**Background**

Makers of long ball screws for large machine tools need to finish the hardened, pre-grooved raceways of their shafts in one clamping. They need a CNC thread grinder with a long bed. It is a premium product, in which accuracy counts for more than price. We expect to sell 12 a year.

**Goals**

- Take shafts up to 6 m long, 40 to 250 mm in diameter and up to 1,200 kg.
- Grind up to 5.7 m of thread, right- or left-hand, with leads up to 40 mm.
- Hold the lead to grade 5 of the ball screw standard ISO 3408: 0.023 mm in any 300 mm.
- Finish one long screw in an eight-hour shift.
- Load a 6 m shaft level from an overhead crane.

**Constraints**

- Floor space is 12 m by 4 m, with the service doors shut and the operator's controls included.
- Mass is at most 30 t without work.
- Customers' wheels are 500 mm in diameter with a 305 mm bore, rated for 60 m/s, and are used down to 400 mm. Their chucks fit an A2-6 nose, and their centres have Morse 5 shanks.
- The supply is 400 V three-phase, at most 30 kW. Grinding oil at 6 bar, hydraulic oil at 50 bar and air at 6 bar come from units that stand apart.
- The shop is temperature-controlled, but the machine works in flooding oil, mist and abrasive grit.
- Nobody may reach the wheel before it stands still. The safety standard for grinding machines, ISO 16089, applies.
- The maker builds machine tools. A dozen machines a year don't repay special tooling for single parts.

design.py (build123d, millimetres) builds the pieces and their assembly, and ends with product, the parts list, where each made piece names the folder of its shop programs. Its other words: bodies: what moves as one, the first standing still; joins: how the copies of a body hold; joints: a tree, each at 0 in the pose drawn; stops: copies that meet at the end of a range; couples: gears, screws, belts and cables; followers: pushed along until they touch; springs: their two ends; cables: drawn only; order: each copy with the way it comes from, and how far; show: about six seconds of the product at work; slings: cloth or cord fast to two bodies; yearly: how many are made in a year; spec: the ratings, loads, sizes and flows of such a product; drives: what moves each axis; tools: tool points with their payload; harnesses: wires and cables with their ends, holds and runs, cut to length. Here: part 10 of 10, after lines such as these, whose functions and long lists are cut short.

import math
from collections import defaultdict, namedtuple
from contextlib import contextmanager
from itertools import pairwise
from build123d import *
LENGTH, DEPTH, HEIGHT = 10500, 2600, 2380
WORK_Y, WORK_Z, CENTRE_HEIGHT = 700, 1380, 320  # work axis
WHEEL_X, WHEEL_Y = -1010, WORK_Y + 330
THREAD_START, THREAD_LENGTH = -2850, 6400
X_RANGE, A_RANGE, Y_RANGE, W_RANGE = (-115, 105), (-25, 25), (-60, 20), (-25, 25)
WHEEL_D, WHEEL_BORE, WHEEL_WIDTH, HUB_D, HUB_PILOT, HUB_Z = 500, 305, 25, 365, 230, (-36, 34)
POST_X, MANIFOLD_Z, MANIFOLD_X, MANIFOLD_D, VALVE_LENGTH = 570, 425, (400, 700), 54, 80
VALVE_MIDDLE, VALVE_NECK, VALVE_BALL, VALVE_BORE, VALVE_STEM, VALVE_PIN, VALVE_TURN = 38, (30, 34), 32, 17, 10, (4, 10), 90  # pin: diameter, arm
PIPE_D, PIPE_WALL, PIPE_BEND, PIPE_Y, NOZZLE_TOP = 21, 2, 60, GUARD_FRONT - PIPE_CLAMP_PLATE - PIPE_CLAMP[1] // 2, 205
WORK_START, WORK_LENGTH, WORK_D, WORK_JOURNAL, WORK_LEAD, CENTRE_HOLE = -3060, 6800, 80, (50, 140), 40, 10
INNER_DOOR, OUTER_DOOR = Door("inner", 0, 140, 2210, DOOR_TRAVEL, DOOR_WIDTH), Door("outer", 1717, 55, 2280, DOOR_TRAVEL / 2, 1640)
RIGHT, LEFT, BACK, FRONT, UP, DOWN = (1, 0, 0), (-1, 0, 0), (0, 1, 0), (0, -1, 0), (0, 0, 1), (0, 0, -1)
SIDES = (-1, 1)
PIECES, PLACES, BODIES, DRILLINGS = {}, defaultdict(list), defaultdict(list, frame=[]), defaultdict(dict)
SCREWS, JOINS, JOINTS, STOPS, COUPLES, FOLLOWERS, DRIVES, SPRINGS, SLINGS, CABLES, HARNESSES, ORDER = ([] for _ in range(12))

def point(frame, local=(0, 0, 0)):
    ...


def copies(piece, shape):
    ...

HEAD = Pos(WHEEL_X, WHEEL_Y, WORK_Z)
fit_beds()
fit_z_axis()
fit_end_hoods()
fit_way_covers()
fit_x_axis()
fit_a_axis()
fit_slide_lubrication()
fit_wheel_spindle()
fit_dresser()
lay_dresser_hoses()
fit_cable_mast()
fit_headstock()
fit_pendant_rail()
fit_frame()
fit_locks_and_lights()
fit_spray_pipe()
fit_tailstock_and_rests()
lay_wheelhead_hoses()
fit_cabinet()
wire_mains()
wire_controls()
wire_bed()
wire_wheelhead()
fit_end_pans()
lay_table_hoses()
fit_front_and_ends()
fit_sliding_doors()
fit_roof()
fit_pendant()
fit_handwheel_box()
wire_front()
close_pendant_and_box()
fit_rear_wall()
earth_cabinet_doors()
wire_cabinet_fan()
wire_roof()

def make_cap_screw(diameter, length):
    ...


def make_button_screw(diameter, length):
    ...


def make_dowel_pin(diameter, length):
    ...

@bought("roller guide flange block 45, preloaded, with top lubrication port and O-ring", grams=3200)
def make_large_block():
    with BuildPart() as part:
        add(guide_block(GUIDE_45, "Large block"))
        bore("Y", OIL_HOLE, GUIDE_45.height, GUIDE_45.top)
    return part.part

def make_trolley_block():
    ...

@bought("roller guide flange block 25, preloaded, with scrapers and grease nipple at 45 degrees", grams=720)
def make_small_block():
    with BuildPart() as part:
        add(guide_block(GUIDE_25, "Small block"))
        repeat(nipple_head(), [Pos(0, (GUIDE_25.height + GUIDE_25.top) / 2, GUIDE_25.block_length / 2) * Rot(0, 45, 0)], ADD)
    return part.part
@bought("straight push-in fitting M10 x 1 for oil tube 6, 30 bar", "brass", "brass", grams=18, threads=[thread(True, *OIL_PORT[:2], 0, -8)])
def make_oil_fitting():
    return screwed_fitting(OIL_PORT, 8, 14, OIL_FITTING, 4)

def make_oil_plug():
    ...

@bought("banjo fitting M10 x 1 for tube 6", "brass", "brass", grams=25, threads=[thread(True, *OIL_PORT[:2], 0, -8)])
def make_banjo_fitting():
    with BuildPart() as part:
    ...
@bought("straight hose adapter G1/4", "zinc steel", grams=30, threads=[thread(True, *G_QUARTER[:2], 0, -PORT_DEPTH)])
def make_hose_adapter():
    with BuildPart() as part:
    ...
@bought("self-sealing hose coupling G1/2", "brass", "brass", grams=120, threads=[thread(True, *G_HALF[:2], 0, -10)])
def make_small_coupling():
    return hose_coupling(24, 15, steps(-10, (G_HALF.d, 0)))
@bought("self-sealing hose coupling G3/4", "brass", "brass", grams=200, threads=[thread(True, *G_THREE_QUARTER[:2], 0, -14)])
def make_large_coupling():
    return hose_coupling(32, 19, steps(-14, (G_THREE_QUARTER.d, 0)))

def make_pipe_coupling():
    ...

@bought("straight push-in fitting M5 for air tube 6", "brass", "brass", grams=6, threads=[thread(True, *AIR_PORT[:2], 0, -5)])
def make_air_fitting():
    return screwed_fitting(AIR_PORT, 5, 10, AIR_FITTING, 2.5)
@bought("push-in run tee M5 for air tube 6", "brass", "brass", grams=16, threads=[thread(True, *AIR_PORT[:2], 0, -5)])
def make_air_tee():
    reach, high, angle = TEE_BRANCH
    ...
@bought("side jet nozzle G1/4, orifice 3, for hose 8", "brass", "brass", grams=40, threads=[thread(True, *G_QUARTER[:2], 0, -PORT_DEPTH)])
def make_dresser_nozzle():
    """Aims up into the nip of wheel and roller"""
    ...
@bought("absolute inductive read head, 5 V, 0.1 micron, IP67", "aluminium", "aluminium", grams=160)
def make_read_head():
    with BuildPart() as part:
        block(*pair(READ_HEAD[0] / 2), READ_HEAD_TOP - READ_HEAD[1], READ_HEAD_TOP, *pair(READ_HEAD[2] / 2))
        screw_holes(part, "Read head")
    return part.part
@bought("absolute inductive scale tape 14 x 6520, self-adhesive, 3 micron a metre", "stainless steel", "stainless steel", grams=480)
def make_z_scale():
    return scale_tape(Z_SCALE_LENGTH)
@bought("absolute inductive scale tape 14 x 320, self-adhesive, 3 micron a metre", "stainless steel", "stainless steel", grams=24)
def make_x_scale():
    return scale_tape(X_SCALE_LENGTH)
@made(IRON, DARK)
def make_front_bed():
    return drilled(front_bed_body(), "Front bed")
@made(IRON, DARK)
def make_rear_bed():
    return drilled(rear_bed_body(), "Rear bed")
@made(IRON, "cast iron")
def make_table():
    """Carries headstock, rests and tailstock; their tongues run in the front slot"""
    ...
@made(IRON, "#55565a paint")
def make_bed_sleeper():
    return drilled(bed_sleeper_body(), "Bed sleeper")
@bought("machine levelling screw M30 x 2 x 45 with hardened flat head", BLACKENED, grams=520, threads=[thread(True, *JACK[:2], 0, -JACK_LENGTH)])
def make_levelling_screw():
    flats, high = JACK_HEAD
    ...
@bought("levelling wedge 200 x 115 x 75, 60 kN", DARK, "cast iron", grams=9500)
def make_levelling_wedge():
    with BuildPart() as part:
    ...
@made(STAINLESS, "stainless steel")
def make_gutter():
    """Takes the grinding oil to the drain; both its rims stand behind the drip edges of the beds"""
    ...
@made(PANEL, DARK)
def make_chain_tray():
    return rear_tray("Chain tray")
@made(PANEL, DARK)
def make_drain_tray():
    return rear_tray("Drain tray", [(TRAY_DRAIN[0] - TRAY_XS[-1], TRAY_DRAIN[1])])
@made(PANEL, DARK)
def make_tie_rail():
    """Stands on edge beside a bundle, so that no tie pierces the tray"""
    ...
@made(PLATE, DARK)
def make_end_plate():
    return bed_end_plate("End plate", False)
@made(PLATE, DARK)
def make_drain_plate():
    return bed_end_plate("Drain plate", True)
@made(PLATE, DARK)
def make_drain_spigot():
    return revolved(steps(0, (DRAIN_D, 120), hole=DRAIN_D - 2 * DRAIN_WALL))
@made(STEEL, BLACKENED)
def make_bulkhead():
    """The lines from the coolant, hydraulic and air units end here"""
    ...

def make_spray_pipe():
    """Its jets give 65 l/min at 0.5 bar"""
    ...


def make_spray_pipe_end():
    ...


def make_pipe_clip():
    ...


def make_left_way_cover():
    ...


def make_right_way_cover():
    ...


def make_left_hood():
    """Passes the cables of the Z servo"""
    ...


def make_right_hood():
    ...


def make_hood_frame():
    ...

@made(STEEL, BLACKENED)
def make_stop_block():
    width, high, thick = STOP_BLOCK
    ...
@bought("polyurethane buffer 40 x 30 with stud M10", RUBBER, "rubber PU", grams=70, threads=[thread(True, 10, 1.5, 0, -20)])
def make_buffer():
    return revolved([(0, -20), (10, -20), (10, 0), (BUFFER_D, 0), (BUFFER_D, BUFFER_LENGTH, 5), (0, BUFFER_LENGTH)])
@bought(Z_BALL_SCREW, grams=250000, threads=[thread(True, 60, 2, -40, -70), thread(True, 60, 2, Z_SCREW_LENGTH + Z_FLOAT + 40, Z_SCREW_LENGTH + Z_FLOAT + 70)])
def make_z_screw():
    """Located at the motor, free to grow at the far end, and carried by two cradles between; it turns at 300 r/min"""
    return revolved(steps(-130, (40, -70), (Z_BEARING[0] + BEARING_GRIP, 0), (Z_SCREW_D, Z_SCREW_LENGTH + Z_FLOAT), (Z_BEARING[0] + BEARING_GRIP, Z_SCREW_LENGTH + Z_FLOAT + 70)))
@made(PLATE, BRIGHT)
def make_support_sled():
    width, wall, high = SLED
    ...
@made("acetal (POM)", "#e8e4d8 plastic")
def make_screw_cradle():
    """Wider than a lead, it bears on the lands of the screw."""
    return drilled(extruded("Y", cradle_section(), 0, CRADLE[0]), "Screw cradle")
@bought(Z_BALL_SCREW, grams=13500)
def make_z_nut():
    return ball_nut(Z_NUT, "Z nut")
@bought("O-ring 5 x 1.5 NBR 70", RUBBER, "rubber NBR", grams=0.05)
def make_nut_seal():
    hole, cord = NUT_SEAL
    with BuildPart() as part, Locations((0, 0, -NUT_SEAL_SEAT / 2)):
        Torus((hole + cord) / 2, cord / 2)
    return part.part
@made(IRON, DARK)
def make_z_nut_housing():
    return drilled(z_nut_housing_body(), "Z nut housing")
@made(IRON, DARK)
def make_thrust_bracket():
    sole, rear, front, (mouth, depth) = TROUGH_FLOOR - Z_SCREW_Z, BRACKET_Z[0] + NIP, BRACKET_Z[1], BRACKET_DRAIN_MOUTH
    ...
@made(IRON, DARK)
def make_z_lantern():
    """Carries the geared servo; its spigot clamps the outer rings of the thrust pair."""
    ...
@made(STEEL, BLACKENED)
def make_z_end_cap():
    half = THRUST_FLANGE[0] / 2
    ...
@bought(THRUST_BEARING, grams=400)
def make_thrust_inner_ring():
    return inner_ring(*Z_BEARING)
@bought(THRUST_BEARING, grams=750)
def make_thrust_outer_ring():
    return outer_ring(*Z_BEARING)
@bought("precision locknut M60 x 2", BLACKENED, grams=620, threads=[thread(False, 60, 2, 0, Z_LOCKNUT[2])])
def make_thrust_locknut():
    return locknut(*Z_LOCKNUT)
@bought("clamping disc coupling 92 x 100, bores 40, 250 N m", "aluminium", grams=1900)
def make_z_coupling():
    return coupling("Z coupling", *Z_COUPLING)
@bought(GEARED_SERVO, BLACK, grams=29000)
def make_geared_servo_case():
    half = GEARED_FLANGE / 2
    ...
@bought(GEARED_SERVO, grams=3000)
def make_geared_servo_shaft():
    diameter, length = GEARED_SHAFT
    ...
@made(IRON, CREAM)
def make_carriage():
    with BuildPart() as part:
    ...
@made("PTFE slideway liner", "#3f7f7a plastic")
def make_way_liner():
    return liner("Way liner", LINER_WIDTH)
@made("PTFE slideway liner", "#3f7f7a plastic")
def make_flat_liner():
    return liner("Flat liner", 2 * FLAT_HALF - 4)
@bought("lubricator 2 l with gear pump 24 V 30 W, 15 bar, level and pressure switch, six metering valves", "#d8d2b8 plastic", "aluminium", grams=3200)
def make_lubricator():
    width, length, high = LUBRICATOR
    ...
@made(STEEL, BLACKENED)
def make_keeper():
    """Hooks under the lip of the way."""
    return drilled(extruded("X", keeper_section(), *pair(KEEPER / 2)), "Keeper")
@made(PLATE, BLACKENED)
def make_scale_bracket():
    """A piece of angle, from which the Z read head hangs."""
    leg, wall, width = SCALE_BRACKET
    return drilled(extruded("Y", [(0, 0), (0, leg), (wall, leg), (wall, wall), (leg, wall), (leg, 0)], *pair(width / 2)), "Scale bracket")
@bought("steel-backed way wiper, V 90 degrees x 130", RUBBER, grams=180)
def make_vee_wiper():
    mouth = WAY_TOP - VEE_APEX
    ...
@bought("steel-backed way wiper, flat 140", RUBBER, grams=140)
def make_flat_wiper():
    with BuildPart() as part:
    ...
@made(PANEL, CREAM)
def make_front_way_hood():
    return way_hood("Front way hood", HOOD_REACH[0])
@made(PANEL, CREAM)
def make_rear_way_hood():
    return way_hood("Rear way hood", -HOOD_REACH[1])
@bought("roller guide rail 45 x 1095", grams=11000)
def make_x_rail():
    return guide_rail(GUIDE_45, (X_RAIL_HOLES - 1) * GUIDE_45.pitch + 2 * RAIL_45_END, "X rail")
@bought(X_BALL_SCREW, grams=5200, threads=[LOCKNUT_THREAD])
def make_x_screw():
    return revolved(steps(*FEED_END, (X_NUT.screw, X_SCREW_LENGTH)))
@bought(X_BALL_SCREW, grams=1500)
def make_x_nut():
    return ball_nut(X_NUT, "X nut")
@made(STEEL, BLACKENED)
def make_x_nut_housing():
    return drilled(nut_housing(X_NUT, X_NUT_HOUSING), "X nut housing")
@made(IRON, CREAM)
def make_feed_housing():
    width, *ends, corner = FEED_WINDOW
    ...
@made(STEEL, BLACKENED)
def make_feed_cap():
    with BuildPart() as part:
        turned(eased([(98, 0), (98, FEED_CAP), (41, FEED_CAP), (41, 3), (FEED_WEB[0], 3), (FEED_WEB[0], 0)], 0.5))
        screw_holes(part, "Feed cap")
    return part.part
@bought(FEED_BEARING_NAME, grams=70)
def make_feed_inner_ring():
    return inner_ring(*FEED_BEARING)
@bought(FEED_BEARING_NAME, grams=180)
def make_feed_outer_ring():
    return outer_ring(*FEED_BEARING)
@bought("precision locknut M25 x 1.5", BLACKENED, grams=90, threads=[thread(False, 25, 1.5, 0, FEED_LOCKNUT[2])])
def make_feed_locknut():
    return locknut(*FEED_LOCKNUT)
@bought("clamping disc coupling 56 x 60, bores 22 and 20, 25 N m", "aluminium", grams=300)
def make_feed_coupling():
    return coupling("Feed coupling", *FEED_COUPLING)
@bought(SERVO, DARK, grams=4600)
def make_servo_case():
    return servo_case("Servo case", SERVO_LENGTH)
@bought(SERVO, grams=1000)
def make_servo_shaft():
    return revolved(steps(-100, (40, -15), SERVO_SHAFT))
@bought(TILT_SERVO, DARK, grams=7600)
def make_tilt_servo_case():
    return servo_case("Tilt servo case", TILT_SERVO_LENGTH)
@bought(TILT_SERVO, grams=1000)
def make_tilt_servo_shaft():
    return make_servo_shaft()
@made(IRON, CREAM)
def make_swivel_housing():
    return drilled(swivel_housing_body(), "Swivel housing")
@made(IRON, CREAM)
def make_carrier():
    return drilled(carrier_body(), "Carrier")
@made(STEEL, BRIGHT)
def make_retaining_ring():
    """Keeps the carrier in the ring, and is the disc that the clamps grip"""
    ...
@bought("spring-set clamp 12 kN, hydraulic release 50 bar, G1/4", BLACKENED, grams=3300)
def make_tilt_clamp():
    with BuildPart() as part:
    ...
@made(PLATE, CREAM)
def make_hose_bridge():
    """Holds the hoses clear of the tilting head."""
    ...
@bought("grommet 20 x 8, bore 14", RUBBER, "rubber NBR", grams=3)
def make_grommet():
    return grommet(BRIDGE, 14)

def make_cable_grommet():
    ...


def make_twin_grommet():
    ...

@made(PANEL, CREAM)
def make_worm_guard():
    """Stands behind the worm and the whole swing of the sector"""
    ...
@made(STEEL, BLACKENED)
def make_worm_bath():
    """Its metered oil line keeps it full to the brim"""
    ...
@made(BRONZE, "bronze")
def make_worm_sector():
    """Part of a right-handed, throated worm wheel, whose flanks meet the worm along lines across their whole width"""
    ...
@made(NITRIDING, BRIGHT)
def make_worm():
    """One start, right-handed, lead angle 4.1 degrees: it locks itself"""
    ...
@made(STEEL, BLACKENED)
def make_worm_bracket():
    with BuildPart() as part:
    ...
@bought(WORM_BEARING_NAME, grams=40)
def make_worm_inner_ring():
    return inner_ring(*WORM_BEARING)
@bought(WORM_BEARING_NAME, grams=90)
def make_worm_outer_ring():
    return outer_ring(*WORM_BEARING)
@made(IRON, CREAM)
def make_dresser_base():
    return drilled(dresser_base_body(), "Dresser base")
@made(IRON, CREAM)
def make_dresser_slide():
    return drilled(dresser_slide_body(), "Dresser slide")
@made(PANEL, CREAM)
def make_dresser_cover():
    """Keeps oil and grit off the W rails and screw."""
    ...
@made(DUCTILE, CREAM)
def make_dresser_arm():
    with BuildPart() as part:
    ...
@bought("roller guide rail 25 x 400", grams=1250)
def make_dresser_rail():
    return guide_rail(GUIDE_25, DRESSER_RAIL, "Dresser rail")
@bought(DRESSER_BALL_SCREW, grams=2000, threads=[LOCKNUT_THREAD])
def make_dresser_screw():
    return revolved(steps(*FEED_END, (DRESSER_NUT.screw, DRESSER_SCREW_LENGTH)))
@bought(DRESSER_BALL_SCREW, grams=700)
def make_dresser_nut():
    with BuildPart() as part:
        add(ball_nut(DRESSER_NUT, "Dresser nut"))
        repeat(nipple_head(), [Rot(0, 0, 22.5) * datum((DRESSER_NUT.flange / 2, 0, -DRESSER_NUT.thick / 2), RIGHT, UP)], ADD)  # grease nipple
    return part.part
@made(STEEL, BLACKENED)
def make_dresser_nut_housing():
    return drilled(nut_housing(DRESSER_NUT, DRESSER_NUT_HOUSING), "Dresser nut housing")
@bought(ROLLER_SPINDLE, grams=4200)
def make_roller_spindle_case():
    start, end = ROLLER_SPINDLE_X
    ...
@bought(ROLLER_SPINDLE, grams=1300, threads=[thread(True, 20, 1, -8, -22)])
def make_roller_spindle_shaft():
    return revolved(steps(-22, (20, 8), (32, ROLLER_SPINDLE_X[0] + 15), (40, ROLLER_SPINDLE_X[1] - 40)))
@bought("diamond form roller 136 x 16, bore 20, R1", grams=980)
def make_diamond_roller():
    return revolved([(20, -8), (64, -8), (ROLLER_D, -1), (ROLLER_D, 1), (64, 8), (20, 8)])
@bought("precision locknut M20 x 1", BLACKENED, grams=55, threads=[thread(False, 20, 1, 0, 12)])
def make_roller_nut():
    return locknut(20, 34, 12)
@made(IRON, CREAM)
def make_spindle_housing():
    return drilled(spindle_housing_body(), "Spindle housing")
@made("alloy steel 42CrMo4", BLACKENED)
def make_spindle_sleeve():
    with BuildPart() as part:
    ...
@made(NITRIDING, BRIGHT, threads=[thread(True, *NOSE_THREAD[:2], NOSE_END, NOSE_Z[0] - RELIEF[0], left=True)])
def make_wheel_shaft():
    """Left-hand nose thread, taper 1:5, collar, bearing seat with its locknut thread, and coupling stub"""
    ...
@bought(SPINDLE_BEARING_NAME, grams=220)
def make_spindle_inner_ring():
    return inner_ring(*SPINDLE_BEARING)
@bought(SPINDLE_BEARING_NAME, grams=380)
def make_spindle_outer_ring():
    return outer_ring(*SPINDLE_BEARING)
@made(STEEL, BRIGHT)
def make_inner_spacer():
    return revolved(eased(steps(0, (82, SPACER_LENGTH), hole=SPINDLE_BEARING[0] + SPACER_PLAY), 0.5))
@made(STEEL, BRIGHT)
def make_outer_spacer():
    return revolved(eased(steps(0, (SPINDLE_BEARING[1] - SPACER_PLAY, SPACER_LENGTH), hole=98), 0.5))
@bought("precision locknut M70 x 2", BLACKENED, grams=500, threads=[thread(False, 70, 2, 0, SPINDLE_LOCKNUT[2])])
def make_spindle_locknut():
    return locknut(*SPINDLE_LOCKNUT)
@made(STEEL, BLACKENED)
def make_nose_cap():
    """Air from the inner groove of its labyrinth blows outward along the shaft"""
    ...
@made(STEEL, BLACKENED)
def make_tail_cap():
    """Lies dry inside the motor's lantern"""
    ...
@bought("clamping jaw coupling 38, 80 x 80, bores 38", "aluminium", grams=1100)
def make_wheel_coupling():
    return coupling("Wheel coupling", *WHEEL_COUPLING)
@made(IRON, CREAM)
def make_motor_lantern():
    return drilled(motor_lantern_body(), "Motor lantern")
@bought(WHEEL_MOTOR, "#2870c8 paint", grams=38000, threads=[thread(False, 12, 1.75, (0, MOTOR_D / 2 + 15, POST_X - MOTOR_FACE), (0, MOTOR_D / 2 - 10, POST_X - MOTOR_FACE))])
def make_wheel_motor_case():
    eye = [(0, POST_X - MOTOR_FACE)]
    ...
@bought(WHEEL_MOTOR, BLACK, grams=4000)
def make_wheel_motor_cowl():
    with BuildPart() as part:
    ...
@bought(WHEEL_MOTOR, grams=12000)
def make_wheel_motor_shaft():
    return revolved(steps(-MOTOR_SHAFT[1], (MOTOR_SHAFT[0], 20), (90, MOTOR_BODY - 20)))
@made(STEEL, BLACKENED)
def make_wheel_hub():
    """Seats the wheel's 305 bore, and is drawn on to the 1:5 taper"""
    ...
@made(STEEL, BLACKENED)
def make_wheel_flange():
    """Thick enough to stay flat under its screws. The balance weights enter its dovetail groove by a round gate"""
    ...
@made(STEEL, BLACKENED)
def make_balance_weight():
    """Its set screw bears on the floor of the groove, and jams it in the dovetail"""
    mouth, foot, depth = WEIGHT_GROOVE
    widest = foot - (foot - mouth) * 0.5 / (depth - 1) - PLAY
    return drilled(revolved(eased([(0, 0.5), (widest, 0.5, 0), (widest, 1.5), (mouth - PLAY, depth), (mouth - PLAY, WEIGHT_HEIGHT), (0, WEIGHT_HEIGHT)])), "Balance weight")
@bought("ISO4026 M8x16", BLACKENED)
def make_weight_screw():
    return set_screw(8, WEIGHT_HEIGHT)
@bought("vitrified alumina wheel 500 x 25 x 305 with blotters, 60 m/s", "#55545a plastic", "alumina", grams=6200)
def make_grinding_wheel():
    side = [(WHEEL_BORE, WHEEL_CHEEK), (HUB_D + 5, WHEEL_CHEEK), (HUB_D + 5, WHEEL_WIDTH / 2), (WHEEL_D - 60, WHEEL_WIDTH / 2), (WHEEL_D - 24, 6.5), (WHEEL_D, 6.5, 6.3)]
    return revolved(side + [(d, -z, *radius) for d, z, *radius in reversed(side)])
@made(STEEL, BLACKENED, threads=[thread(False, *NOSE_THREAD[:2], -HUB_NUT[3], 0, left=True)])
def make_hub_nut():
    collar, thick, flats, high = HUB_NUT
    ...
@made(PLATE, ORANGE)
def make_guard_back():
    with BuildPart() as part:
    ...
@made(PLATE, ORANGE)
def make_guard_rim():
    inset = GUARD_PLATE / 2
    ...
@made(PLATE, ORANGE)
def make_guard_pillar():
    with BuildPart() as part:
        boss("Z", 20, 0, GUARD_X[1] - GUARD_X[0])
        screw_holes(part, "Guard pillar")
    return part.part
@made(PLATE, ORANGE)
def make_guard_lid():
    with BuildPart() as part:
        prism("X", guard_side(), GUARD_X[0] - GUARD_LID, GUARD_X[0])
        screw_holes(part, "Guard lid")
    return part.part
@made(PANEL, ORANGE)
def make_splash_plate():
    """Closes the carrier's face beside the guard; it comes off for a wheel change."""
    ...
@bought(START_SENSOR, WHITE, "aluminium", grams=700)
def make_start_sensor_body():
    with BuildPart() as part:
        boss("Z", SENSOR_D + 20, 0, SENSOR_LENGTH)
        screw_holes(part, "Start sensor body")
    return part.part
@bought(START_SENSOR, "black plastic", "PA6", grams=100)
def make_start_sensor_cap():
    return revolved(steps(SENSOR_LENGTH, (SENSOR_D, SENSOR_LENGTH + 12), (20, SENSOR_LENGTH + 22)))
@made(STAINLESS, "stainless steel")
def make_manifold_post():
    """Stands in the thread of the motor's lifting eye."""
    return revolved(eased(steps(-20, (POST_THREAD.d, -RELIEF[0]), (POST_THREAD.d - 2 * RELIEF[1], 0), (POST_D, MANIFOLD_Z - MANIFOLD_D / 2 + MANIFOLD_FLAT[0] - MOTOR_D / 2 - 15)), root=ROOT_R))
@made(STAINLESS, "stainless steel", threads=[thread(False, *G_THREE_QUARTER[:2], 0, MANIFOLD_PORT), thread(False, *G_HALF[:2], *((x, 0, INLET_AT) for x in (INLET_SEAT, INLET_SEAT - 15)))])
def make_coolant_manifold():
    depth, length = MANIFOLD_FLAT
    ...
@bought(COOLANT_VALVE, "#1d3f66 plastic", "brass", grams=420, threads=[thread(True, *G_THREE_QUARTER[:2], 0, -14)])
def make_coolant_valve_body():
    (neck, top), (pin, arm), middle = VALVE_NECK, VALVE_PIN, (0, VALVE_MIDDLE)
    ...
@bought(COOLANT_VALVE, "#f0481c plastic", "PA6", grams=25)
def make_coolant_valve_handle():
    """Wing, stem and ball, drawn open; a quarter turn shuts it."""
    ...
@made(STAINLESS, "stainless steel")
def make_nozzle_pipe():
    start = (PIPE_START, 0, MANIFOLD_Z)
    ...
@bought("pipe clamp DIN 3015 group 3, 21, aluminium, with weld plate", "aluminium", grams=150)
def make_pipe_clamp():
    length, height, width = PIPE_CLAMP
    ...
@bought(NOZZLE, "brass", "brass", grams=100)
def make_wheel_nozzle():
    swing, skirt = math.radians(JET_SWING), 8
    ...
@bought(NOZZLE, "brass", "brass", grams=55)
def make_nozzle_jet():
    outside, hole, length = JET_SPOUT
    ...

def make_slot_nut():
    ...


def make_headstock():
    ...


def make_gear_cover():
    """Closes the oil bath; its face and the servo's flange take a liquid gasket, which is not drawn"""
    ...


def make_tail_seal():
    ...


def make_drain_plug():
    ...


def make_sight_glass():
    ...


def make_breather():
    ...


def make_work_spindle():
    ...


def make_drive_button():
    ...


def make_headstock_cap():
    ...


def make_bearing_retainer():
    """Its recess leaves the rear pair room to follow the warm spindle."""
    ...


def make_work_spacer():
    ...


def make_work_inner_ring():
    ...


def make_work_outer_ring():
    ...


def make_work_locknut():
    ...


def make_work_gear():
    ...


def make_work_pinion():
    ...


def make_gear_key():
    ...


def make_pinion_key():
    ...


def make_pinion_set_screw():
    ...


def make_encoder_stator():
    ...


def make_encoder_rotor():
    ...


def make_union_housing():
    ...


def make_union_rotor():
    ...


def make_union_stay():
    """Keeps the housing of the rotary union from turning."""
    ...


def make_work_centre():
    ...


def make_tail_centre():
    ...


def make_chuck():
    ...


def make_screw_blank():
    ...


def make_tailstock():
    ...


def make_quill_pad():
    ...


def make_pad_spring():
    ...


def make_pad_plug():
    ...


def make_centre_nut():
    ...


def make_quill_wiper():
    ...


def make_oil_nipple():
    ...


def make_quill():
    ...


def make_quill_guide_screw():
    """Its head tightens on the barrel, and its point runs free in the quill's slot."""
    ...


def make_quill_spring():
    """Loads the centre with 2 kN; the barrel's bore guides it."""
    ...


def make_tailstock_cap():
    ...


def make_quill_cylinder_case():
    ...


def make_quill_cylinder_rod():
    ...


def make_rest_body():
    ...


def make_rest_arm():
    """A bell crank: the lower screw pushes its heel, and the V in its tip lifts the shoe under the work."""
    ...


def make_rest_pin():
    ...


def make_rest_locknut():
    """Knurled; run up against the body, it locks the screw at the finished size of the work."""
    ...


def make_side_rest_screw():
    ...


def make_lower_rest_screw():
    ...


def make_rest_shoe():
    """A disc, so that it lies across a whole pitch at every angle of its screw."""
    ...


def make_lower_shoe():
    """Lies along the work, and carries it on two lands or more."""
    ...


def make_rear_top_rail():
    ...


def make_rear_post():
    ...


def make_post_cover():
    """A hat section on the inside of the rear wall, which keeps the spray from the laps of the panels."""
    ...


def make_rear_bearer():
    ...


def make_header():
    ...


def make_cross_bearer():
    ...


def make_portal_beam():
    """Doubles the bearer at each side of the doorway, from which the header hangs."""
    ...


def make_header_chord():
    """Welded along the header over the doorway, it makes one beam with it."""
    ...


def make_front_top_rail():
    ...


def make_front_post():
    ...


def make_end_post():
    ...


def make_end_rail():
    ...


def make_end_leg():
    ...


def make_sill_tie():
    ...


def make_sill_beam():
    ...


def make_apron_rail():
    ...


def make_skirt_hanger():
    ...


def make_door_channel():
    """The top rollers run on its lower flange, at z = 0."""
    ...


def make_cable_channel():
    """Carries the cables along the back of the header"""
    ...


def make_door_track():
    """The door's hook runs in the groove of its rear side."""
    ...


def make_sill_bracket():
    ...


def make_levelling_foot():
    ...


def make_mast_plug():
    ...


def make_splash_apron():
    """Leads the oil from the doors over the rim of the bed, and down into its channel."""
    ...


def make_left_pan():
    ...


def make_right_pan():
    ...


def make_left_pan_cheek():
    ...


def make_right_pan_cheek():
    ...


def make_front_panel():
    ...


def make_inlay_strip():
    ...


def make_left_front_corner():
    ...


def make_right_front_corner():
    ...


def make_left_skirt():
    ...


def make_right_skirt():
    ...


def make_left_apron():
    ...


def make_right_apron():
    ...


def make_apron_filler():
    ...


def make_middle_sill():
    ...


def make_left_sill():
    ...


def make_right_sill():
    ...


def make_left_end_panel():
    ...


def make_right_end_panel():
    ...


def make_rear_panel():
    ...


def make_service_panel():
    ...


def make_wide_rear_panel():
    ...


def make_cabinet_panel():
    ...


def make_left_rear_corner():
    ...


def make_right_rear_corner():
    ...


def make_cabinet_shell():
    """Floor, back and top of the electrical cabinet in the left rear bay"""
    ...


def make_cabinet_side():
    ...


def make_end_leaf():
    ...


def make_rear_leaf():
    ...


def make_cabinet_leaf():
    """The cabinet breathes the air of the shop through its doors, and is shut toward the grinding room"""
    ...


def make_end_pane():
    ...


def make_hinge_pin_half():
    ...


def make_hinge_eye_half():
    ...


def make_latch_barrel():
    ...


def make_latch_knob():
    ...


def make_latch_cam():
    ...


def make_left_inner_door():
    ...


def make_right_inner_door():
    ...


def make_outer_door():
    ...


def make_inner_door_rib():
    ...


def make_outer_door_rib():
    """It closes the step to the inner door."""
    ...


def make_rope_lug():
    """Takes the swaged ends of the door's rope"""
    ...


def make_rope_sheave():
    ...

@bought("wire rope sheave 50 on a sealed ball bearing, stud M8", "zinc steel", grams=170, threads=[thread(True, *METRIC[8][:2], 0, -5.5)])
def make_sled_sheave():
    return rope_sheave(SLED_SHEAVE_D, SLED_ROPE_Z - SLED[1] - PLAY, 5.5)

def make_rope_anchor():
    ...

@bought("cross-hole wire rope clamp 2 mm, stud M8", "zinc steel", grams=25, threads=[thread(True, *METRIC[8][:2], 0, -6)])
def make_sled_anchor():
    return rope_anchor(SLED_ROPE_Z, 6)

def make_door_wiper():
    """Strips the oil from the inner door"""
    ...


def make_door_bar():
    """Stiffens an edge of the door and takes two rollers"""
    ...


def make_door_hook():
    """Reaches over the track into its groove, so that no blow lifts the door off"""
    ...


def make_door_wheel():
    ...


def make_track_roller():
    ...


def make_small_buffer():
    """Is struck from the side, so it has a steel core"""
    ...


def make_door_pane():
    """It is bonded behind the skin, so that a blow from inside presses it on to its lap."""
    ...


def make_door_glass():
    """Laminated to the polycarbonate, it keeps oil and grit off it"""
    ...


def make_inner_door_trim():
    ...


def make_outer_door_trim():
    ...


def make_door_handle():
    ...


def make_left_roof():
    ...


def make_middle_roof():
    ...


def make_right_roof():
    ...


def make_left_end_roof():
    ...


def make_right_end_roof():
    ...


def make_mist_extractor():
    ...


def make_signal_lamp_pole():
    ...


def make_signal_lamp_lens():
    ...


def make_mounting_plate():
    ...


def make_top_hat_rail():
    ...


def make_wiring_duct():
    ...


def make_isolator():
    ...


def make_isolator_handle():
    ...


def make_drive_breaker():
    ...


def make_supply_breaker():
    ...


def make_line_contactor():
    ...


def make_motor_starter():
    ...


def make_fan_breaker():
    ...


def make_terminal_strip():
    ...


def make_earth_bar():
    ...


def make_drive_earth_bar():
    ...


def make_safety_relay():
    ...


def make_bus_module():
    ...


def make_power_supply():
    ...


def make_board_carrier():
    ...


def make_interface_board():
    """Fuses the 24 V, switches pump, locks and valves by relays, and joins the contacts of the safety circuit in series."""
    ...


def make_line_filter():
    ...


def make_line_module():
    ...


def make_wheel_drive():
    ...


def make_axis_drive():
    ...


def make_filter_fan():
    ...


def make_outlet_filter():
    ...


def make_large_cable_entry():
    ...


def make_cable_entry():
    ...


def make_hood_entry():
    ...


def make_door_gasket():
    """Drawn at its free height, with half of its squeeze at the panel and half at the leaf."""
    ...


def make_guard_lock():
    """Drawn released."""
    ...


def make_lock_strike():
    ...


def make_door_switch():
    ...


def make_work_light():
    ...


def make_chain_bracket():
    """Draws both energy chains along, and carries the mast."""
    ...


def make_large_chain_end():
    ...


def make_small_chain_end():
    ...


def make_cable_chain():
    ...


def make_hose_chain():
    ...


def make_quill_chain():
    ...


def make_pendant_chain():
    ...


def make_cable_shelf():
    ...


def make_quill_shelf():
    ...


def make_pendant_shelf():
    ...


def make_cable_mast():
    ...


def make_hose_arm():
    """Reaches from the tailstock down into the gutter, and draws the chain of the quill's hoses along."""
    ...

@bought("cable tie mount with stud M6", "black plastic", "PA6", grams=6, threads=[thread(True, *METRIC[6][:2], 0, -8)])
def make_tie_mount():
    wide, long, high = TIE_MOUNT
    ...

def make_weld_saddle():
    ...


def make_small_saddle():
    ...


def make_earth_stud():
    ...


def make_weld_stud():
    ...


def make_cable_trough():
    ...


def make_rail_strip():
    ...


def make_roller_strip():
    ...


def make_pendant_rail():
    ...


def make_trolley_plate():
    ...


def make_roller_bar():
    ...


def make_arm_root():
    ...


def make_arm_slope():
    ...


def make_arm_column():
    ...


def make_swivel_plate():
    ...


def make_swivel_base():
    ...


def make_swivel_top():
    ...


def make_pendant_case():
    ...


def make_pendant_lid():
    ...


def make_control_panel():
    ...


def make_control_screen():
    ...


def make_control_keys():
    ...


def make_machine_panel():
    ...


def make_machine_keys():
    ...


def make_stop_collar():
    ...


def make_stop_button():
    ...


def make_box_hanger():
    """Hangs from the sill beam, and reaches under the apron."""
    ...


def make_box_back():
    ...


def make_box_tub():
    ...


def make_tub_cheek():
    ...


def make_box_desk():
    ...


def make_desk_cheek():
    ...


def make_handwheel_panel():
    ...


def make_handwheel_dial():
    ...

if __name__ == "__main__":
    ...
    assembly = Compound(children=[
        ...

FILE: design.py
        *copies("Chain bracket", make_chain_bracket()),  # Chain bracket
        *copies("Cable mast", make_cable_mast()),  # Cable mast
        *copies("Mast plug", make_mast_plug()),  # Mast plug
        *copies("Large chain end", make_large_chain_end()),  # Large chain end
        *copies("Cable chain", make_cable_chain()),  # Cable chain
        *copies("Hose chain", make_hose_chain()),  # Hose chain
        *copies("Cable shelf", make_cable_shelf()),  # Cable shelf
        *copies("Slot nut", make_slot_nut()),  # Slot nut
        *copies("Headstock", make_headstock()),  # Headstock
        *copies("Work spindle", make_work_spindle()),  # Work spindle
        *copies("Drive button", make_drive_button()),  # Drive button
        *copies("Headstock cap", make_headstock_cap()),  # Headstock cap
        *copies("Work outer ring", make_work_outer_ring()),  # Work outer ring
        *copies("Work inner ring", make_work_inner_ring()),  # Work inner ring
        *copies("Work spacer", make_work_spacer()),  # Work spacer
        *copies("Bearing retainer", make_bearing_retainer()),  # Bearing retainer
        *copies("Gear key", make_gear_key()),  # Gear key
        *copies("Work gear", make_work_gear()),  # Work gear
        *copies("Work locknut", make_work_locknut()),  # Work locknut
        *copies("Gear cover", make_gear_cover()),  # Gear cover
        *copies("Tail seal", make_tail_seal()),  # Tail seal
        *copies("Drain plug", make_drain_plug()),  # Drain plug
        *copies("Sight glass", make_sight_glass()),  # Sight glass
        *copies("Breather", make_breather()),  # Breather
        *copies("Pinion key", make_pinion_key()),  # Pinion key
        *copies("Work pinion", make_work_pinion()),  # Work pinion
        *copies("Pinion set screw", make_pinion_set_screw()),  # Pinion set screw
        *copies("Encoder stator", make_encoder_stator()),  # Encoder stator
        *copies("Encoder rotor", make_encoder_rotor()),  # Encoder rotor
        *copies("Union housing", make_union_housing()),  # Union housing
        *copies("Union rotor", make_union_rotor()),  # Union rotor
        *copies("Union stay", make_union_stay()),  # Union stay
        *copies("Work centre", make_work_centre()),  # Work centre
        *copies("Tail centre", make_tail_centre()),  # Tail centre
        *copies("Chuck", make_chuck()),  # Chuck
        *copies("Cable trough", make_cable_trough()),  # Cable trough
        *copies("Roller strip", make_roller_strip()),  # Roller strip
        *copies("Rail strip", make_rail_strip()),  # Rail strip
        *copies("Pendant rail", make_pendant_rail()),  # Pendant rail
        *copies("Trolley block", make_trolley_block()),  # Trolley block
        *copies("Small buffer", make_small_buffer()),  # Small buffer
        *copies("Header", make_header()),  # Header
        *copies("Door channel", make_door_channel()),  # Door channel
        *copies("Cable channel", make_cable_channel()),  # Cable channel
        *copies("Cross bearer", make_cross_bearer()),  # Cross bearer
        *copies("Portal beam", make_portal_beam()),  # Portal beam
        *copies("Header chord", make_header_chord()),  # Header chord
        *copies("Left pan", make_left_pan()),  # Left pan
        *copies("Right pan", make_right_pan()),  # Right pan
        *copies("Left pan cheek", make_left_pan_cheek()),  # Left pan cheek
        *copies("Right pan cheek", make_right_pan_cheek()),  # Right pan cheek
        *copies("Rear bearer", make_rear_bearer()),  # Rear bearer
        *copies("Rear top rail", make_rear_top_rail()),  # Rear top rail
        *copies("Rear post", make_rear_post()),  # Rear post
        *copies("Post cover", make_post_cover()),  # Post cover
        *copies("End post", make_end_post()),  # End post
        *copies("End rail", make_end_rail()),  # End rail
        *copies("End leg", make_end_leg()),  # End leg
        *copies("Sill tie", make_sill_tie()),  # Sill tie
        *copies("Sill beam", make_sill_beam()),  # Sill beam
        *copies("Front top rail", make_front_top_rail()),  # Front top rail
        *copies("Front post", make_front_post()),  # Front post
        *copies("Door track", make_door_track()),  # Door track
        *copies("Sill bracket", make_sill_bracket()),  # Sill bracket
        *copies("Apron rail", make_apron_rail()),  # Apron rail
        *copies("Skirt hanger", make_skirt_hanger()),  # Skirt hanger
        *copies("Levelling foot", make_levelling_foot()),  # Levelling foot
        *copies("Splash apron", make_splash_apron()),  # Splash apron
        *copies("Guard lock", make_guard_lock()),  # Guard lock
        *copies("Work light", make_work_light()),  # Work light
        *copies("Pipe clip", make_pipe_clip()),  # Pipe clip
        *copies("Spray pipe", make_spray_pipe()),  # Spray pipe
        *copies("Spray pipe end", make_spray_pipe_end()),  # Spray pipe end
        *copies("Pipe coupling", make_pipe_coupling()),  # Pipe coupling
        *copies("Rest body", make_rest_body()),  # Rest body
        *copies("Rest arm", make_rest_arm()),  # Rest arm
        *copies("Rest pin", make_rest_pin()),  # Rest pin
        *copies("Rest shoe", make_rest_shoe()),  # Rest shoe
        *copies("Lower shoe", make_lower_shoe()),  # Lower shoe
        *copies("Side rest screw", make_side_rest_screw()),  # Side rest screw
        *copies("Rest locknut", make_rest_locknut()),  # Rest locknut
        *copies("Lower rest screw", make_lower_rest_screw()),  # Lower rest screw
        *copies("Screw blank", make_screw_blank()),  # Screw blank
        *copies("Tailstock", make_tailstock()),  # Tailstock
        *copies("Quill wiper", make_quill_wiper()),  # Quill wiper
        *copies("Oil nipple", make_oil_nipple()),  # Oil nipple
        *copies("Quill", make_quill()),  # Quill
        *copies("Quill guide screw", make_quill_guide_screw()),  # Quill guide screw
        *copies("Quill spring", make_quill_spring()),  # Quill spring
        *copies("Quill pad", make_quill_pad()),  # Quill pad
        *copies("Pad spring", make_pad_spring()),  # Pad spring
        *copies("Pad plug", make_pad_plug()),  # Pad plug
        *copies("Centre nut", make_centre_nut()),  # Centre nut
        *copies("Tailstock cap", make_tailstock_cap()),  # Tailstock cap
        *copies("Quill cylinder case", make_quill_cylinder_case()),  # Quill cylinder case
        *copies("Quill cylinder rod", make_quill_cylinder_rod()),  # Quill cylinder rod
        *copies("Hose arm", make_hose_arm()),  # Hose arm
        *copies("Small chain end", make_small_chain_end()),  # Small chain end
        *copies("Quill chain", make_quill_chain()),  # Quill chain
        *copies("Quill shelf", make_quill_shelf()),  # Quill shelf
        *copies("Cabinet shell", make_cabinet_shell()),  # Cabinet shell
        *copies("Cabinet side", make_cabinet_side()),  # Cabinet side
        *copies("Mounting plate", make_mounting_plate()),  # Mounting plate
        *copies("Top hat rail", make_top_hat_rail()),  # Top hat rail
        *copies("Wiring duct", make_wiring_duct()),  # Wiring duct
        *copies("Isolator", make_isolator()),  # Isolator
        *copies("Drive breaker", make_drive_breaker()),  # Drive breaker
        *copies("Line contactor", make_line_contactor()),  # Line contactor
        *copies("Supply breaker", make_supply_breaker()),  # Supply breaker
        *copies("Motor starter", make_motor_starter()),  # Motor starter
        *copies("Fan breaker", make_fan_breaker()),  # Fan breaker
        *copies("Terminal strip", make_terminal_strip()),  # Terminal strip
        *copies("Earth bar", make_earth_bar()),  # Earth bar
        *copies("Drive earth bar", make_drive_earth_bar()),  # Drive earth bar
        *copies("Hood entry", make_hood_entry()),  # Hood entry
        *copies("Safety relay", make_safety_relay()),  # Safety relay
        *copies("Bus module", make_bus_module()),  # Bus module
        *copies("Board carrier", make_board_carrier()),  # Board carrier
        *copies("Power supply", make_power_supply()),  # Power supply
        *copies("Interface board", make_interface_board()),  # Interface board
        *copies("Line filter", make_line_filter()),  # Line filter
        *copies("Line module", make_line_module()),  # Line module
        *copies("Axis drive", make_axis_drive()),  # Axis drive
        *copies("Wheel drive", make_wheel_drive()),  # Wheel drive
        *copies("Large cable entry", make_large_cable_entry()),  # Large cable entry
        *copies("Cable entry", make_cable_entry()),  # Cable entry
        *copies("Filter fan", make_filter_fan()),  # Filter fan
        *copies("Outlet filter", make_outlet_filter()),  # Outlet filter
        *copies("Earth stud", make_earth_stud()),  # Earth stud
        *copies("Weld stud", make_weld_stud()),  # Weld stud
        *copies("Cable grommet", make_cable_grommet()),  # Cable grommet
        *copies("Twin grommet", make_twin_grommet()),  # Twin grommet
        *copies("Left hood", make_left_hood()),  # Left hood
        *copies("Right hood", make_right_hood()),  # Right hood
        *copies("Hood frame", make_hood_frame()),  # Hood frame
        *copies("Left way cover", make_left_way_cover()),  # Left way cover
        *copies("Right way cover", make_right_way_cover()),  # Right way cover
        *copies("Oil plug", make_oil_plug()),  # Oil plug
        *copies("Weld saddle", make_weld_saddle()),  # Weld saddle
        *copies("Small saddle", make_small_saddle()),  # Small saddle
        *copies("Left skirt", make_left_skirt()),  # Left skirt
        *copies("Left apron", make_left_apron()),  # Left apron
        *copies("Apron filler", make_apron_filler()),  # Apron filler
        *copies("Middle sill", make_middle_sill()),  # Middle sill
        *copies("Left sill", make_left_sill()),  # Left sill
        *copies("Front panel", make_front_panel()),  # Front panel
        *copies("Inlay strip", make_inlay_strip()),  # Inlay strip
        *copies("Left front corner", make_left_front_corner()),  # Left front corner
        *copies("Left end panel", make_left_end_panel()),  # Left end panel
        *copies("Door switch", make_door_switch()),  # Door switch
        *copies("End leaf", make_end_leaf()),  # End leaf
        *copies("Hinge pin half", make_hinge_pin_half()),  # Hinge pin half
        *copies("Hinge eye half", make_hinge_eye_half()),  # Hinge eye half
        *copies("End pane", make_end_pane()),  # End pane
        *copies("Latch barrel", make_latch_barrel()),  # Latch barrel
        *copies("Latch knob", make_latch_knob()),  # Latch knob
        *copies("Latch cam", make_latch_cam()),  # Latch cam
        *copies("Right skirt", make_right_skirt()),  # Right skirt
        *copies("Right apron", make_right_apron()),  # Right apron
        *copies("Right sill", make_right_sill()),  # Right sill
        *copies("Right front corner", make_right_front_corner()),  # Right front corner
        *copies("Right end panel", make_right_end_panel()),  # Right end panel
        *copies("Left inner door", make_left_inner_door()),  # Left inner door
        *copies("Inner door rib", make_inner_door_rib()),  # Inner door rib
        *copies("Door bar", make_door_bar()),  # Door bar
        *copies("Door hook", make_door_hook()),  # Door hook
        *copies("Lock strike", make_lock_strike()),  # Lock strike
        *copies("Door wheel", make_door_wheel()),  # Door wheel
        *copies("Track roller", make_track_roller()),  # Track roller
        *copies("Door pane", make_door_pane()),  # Door pane
        *copies("Door glass", make_door_glass()),  # Door glass
        *copies("Rope lug", make_rope_lug()),  # Rope lug
        *copies("Rope sheave", make_rope_sheave()),  # Rope sheave
        *copies("Rope anchor", make_rope_anchor()),  # Rope anchor
        *copies("Door wiper", make_door_wiper()),  # Door wiper
        *copies("Inner door trim", make_inner_door_trim()),  # Inner door trim
        *copies("Door handle", make_door_handle()),  # Door handle
        *copies("Right inner door", make_right_inner_door()),  # Right inner door
        *copies("Outer door", make_outer_door()),  # Outer door
        *copies("Outer door rib", make_outer_door_rib()),  # Outer door rib
        *copies("Outer door trim", make_outer_door_trim()),  # Outer door trim
        *copies("Left roof", make_left_roof()),  # Left roof
        *copies("Middle roof", make_middle_roof()),  # Middle roof
        *copies("Right roof", make_right_roof()),  # Right roof
        *copies("Left end roof", make_left_end_roof()),  # Left end roof
        *copies("Right end roof", make_right_end_roof()),  # Right end roof
        *copies("Mist extractor", make_mist_extractor()),  # Mist extractor
        *copies("Signal lamp pole", make_signal_lamp_pole()),  # Signal lamp pole
        *copies("Signal lamp lens", make_signal_lamp_lens()),  # Signal lamp lens
        *copies("Trolley plate", make_trolley_plate()),  # Trolley plate
        *copies("Roller bar", make_roller_bar()),  # Roller bar
        *copies("Arm root", make_arm_root()),  # Arm root
        *copies("Arm slope", make_arm_slope()),  # Arm slope
        *copies("Arm column", make_arm_column()),  # Arm column
        *copies("Swivel plate", make_swivel_plate()),  # Swivel plate
        *copies("Pendant chain", make_pendant_chain()),  # Pendant chain
        *copies("Pendant shelf", make_pendant_shelf()),  # Pendant shelf
        *copies("Swivel base", make_swivel_base()),  # Swivel base
        *copies("Swivel top", make_swivel_top()),  # Swivel top
        *copies("Pendant case", make_pendant_case()),  # Pendant case
        *copies("Control panel", make_control_panel()),  # Control panel
        *copies("Control screen", make_control_screen()),  # Control screen
        *copies("Control keys", make_control_keys()),  # Control keys
        *copies("Machine panel", make_machine_panel()),  # Machine panel
        *copies("Machine keys", make_machine_keys()),  # Machine keys
        *copies("Stop collar", make_stop_collar()),  # Stop collar
        *copies("Stop button", make_stop_button()),  # Stop button
        *copies("Box hanger", make_box_hanger()),  # Box hanger
        *copies("Box back", make_box_back()),  # Box back
        *copies("Box tub", make_box_tub()),  # Box tub
        *copies("Tub cheek", make_tub_cheek()),  # Tub cheek
        *copies("Box desk", make_box_desk()),  # Box desk
        *copies("Desk cheek", make_desk_cheek()),  # Desk cheek
        *copies("Pendant lid", make_pendant_lid()),  # Pendant lid
        *copies("Handwheel panel", make_handwheel_panel()),  # Handwheel panel
        *copies("Handwheel dial", make_handwheel_dial()),  # Handwheel dial
        *copies("Right rear corner", make_right_rear_corner()),  # Right rear corner
        *copies("Cabinet panel", make_cabinet_panel()),  # Cabinet panel
        *copies("Door gasket", make_door_gasket()),  # Door gasket
        *copies("Cabinet leaf", make_cabinet_leaf()),  # Cabinet leaf
        *copies("Service panel", make_service_panel()),  # Service panel
        *copies("Rear leaf", make_rear_leaf()),  # Rear leaf
        *copies("Rear panel", make_rear_panel()),  # Rear panel
        *copies("Wide rear panel", make_wide_rear_panel()),  # Wide rear panel
        *copies("Isolator handle", make_isolator_handle()),  # Isolator handle
        *copies("Left rear corner", make_left_rear_corner()),  # Left rear corner
        *copies("Button screw M4x10", make_button_screw(4, 10)),  # Button screw M4x10
        *copies("Button screw M5x10", make_button_screw(5, 10)),  # Button screw M5x10
        *copies("Button screw M6x10", make_button_screw(6, 10)),  # Button screw M6x10
        *copies("Button screw M6x12", make_button_screw(6, 12)),  # Button screw M6x12
        *copies("Button screw M8x12", make_button_screw(8, 12)),  # Button screw M8x12
        *copies("Cap screw M5x20", make_cap_screw(5, 20)),  # Cap screw M5x20
        *copies("Cap screw M6x10", make_cap_screw(6, 10)),  # Cap screw M6x10
        *copies("Cap screw M6x20", make_cap_screw(6, 20)),  # Cap screw M6x20
        *copies("Cap screw M6x25", make_cap_screw(6, 25)),  # Cap screw M6x25
        *copies("Cap screw M6x45", make_cap_screw(6, 45)),  # Cap screw M6x45
        *copies("Cap screw M6x60", make_cap_screw(6, 60)),  # Cap screw M6x60
        *copies("Cap screw M8x16", make_cap_screw(8, 16)),  # Cap screw M8x16
        *copies("Cap screw M8x20", make_cap_screw(8, 20)),  # Cap screw M8x20
        *copies("Cap screw M8x25", make_cap_screw(8, 25)),  # Cap screw M8x25
        *copies("Cap screw M8x30", make_cap_screw(8, 30)),  # Cap screw M8x30
        *copies("Cap screw M8x35", make_cap_screw(8, 35)),  # Cap screw M8x35
        *copies("Cap screw M8x40", make_cap_screw(8, 40)),  # Cap screw M8x40
        *copies("Cap screw M8x60", make_cap_screw(8, 60)),  # Cap screw M8x60
        *copies("Cap screw M8x70", make_cap_screw(8, 70)),  # Cap screw M8x70
        *copies("Cap screw M10x25", make_cap_screw(10, 25)),  # Cap screw M10x25
        *copies("Cap screw M10x30", make_cap_screw(10, 30)),  # Cap screw M10x30
        *copies("Cap screw M10x35", make_cap_screw(10, 35)),  # Cap screw M10x35
        *copies("Cap screw M10x40", make_cap_screw(10, 40)),  # Cap screw M10x40
        *copies("Cap screw M12x30", make_cap_screw(12, 30)),  # Cap screw M12x30
        *copies("Cap screw M12x40", make_cap_screw(12, 40)),  # Cap screw M12x40
        *copies("Cap screw M12x45", make_cap_screw(12, 45)),  # Cap screw M12x45
        *copies("Cap screw M12x50", make_cap_screw(12, 50)),  # Cap screw M12x50
        *copies("Cap screw M12x60", make_cap_screw(12, 60)),  # Cap screw M12x60
        *copies("Cap screw M12x80", make_cap_screw(12, 80)),  # Cap screw M12x80
        *copies("Cap screw M12x100", make_cap_screw(12, 100)),  # Cap screw M12x100
        *copies("Cap screw M16x50", make_cap_screw(16, 50)),  # Cap screw M16x50
        *copies("Cap screw M16x55", make_cap_screw(16, 55)),  # Cap screw M16x55
        *copies("Cap screw M16x60", make_cap_screw(16, 60)),  # Cap screw M16x60
        *copies("Cap screw M16x80", make_cap_screw(16, 80)),  # Cap screw M16x80
        *copies("Cap screw M16x100", make_cap_screw(16, 100)),  # Cap screw M16x100
        *copies("Cap screw M20x80", make_cap_screw(20, 80)),  # Cap screw M20x80
        *copies("Cap screw M24x100", make_cap_screw(24, 100)),  # Cap screw M24x100
        *copies("Dowel pin 12x40", make_dowel_pin(12, 40)),  # Dowel pin 12x40
        *copies("Dowel pin 12x50", make_dowel_pin(12, 50)),  # Dowel pin 12x50
        *copies("Dowel pin 16x80", make_dowel_pin(16, 80)),  # Dowel pin 16x80
    ])

HELIX_ANGLE = round(math.degrees(math.atan(WORK_LEAD / (math.pi * WORK_D))), 1)
INFEED = WORK_Y + (WORK_D + WHEEL_D) / 2 + 0.1 - WHEEL_Y
PASS_LENGTH = 3240
DOORS_OPEN = {f"{hand} inner door": side * INNER_DOOR.travel for side, hand in zip(SIDES, ("left", "right"))}

product = {
    "name": "Long-bed CNC ball screw thread grinder",
    "yearly": 12,

    "pieces": PIECES,
    "bodies": dict(BODIES),
    "joins": JOINS,  # dowels, Morse shanks and lip seals are drawn at their nominal sizes; their standards give the grip
    "joints": JOINTS,
    "stops": STOPS,
    "couples": COUPLES,
    "followers": FOLLOWERS,
    "springs": SPRINGS,
    "slings": SLINGS,
    "cables": CABLES,
    "drives": DRIVES,
    "tools": [{"on": "Wheel hub-1", "at": point(HEAD), "payload_kg": 12},
              {"on": "Work centre-1", "at": [WORK_START, WORK_Y, WORK_Z], "payload_kg": 750},
              {"on": "Tail centre-1", "at": [WORK_START + WORK_LENGTH, WORK_Y, WORK_Z], "payload_kg": 750}],
    # Supplies: 3 x 400 V, 50 A from the works through the isolator. From there breaker, two contactors, filter and line module feed the drives' 600 V link;
    #   a second breaker feeds the power supply, 24 V, 15 A, which the interface board splits into CONTROL (4 A) and LOADS (6.3 A).
    #   Grinding oil at 6 bar, hydraulic oil at 50 bar and air at 6 bar come to the bulkhead from units that stand apart; three relays and a fourth for coolant work their valves.
    # Wheel motor, 15 A: wheel drive, 4 x 6. Roller spindle: axis drive 4, 4 x 1. X and A: axis drive 2; Y and W: axis drive 3; 1.5 mm2. All screened, through the cable chain,
    #   with their encoders, both scales, the lubricator (relay, level and pressure inputs) and the start sensor.
    # Z and C: axis drive 1, 4 x 2.5 screened, across the bed with their encoders and the angle encoder.
    # Mist extractors: a motor starter each, 4 x 1.5 along the header, with the lights, the lamp's three outputs, the guard locks and the end doors' switches.
    # Pendant: 24 V, two stop channels and the bus through trough, chain and arm. Handwheels: the bus module's counter, through the sill beam. Cabinet fan: LOADS.
    # Wheel motor's fan, 0.2 A: its own breaker, 4 x 0.75 through the cable chain; its thermistor: two cores of the encoder cable. Starters and fan breaker pass the earth on from the bar.
    # Earth: 16 mm2 from the main bar to the bar under the drives, and from there to each module and the mounting plate; 10 mm2 through the cable chain to the carriage.
    # Stop button, then four guard locks and six door switches: two channels, which the safety relay reads behind the button and at their end. Either has the drives
    #   brake (the wheel in 12 s at rated torque) before both line contactors drop; the pendant's reset button restarts. Without power the locks stay shut.
    # Set-up: with a door open, the enabling button of the handwheel box (4 x 0.25) lets X, Z and C move at limited speed while it is held; wheel and roller stay off.
    "harnesses": HARNESSES,
    "order": ORDER,
    "show": [{"move": DOORS_OPEN, "seconds": 1},
             {"move": {"y axis": -1, "roller": 1440, "wheel": 720}, "seconds": 0.5},
             {"move": {"y axis": 0, "w axis": 15, "roller": 2880, "wheel": 1440}, "seconds": 0.5},
             {"move": {"a axis": HELIX_ANGLE, "x axis": INFEED, "wheel": 2880}, "seconds": 1},
             {"move": {"z axis": PASS_LENGTH, "c axis": -360 * PASS_LENGTH / WORK_LEAD, "wheel": 14400}, "seconds": 3.5, "steady": True},
             {"move": {"x axis": 80, "wheel": 15120}, "seconds": 0.5}],
    "spec": {"size": [LENGTH, None, None],
             "grams": 23500000,
             "volts": 400, "watts": 25000,
             "mates": [["Work spindle-1", "A2-6 nose"], ["Work spindle-1", "MT5 socket"], ["Quill-1", "MT5 socket"], ["Table-1", "T-slot 22"],
                       ["Feed housing-1", "servo 130 input"], ["Z lantern-1", "planetary square 142 mount"], ["Wheel motor case-1", "IEC 132 B14 motor"],
                       ["X rail-1", "rail 45"], ["Coolant manifold-1", "G1/2 port"]],
             "work": [{"drive": "z axis", "by": "motor", "out": "z axis", "travel": THREAD_LENGTH, "newtons": 4000, "rated": 24000},
                      {"drive": "x axis", "by": "motor", "out": "x axis", "travel": X_RANGE[1] - X_RANGE[0], "newtons": 1000, "rated": 6000}],
             "loads": [{"on": "Wheel hub-1", "newtons": 600, "way": BACK, "at": point(HEAD)}, {"in": "Coolant manifold-1", "bar": 6}],
             "flows": [{"of": "oil", "bar": 6, "in": point(HEAD, (POST_X, MANIFOLD_D / 2 - 5, MANIFOLD_Z)), "out": point(HEAD, (0, PIPE_Y, NOZZLE_TOP - 72)), "bore": 8,
                        "open": {"coolant valve": 0}, "shut": {"coolant valve": VALVE_TURN}}]},
}
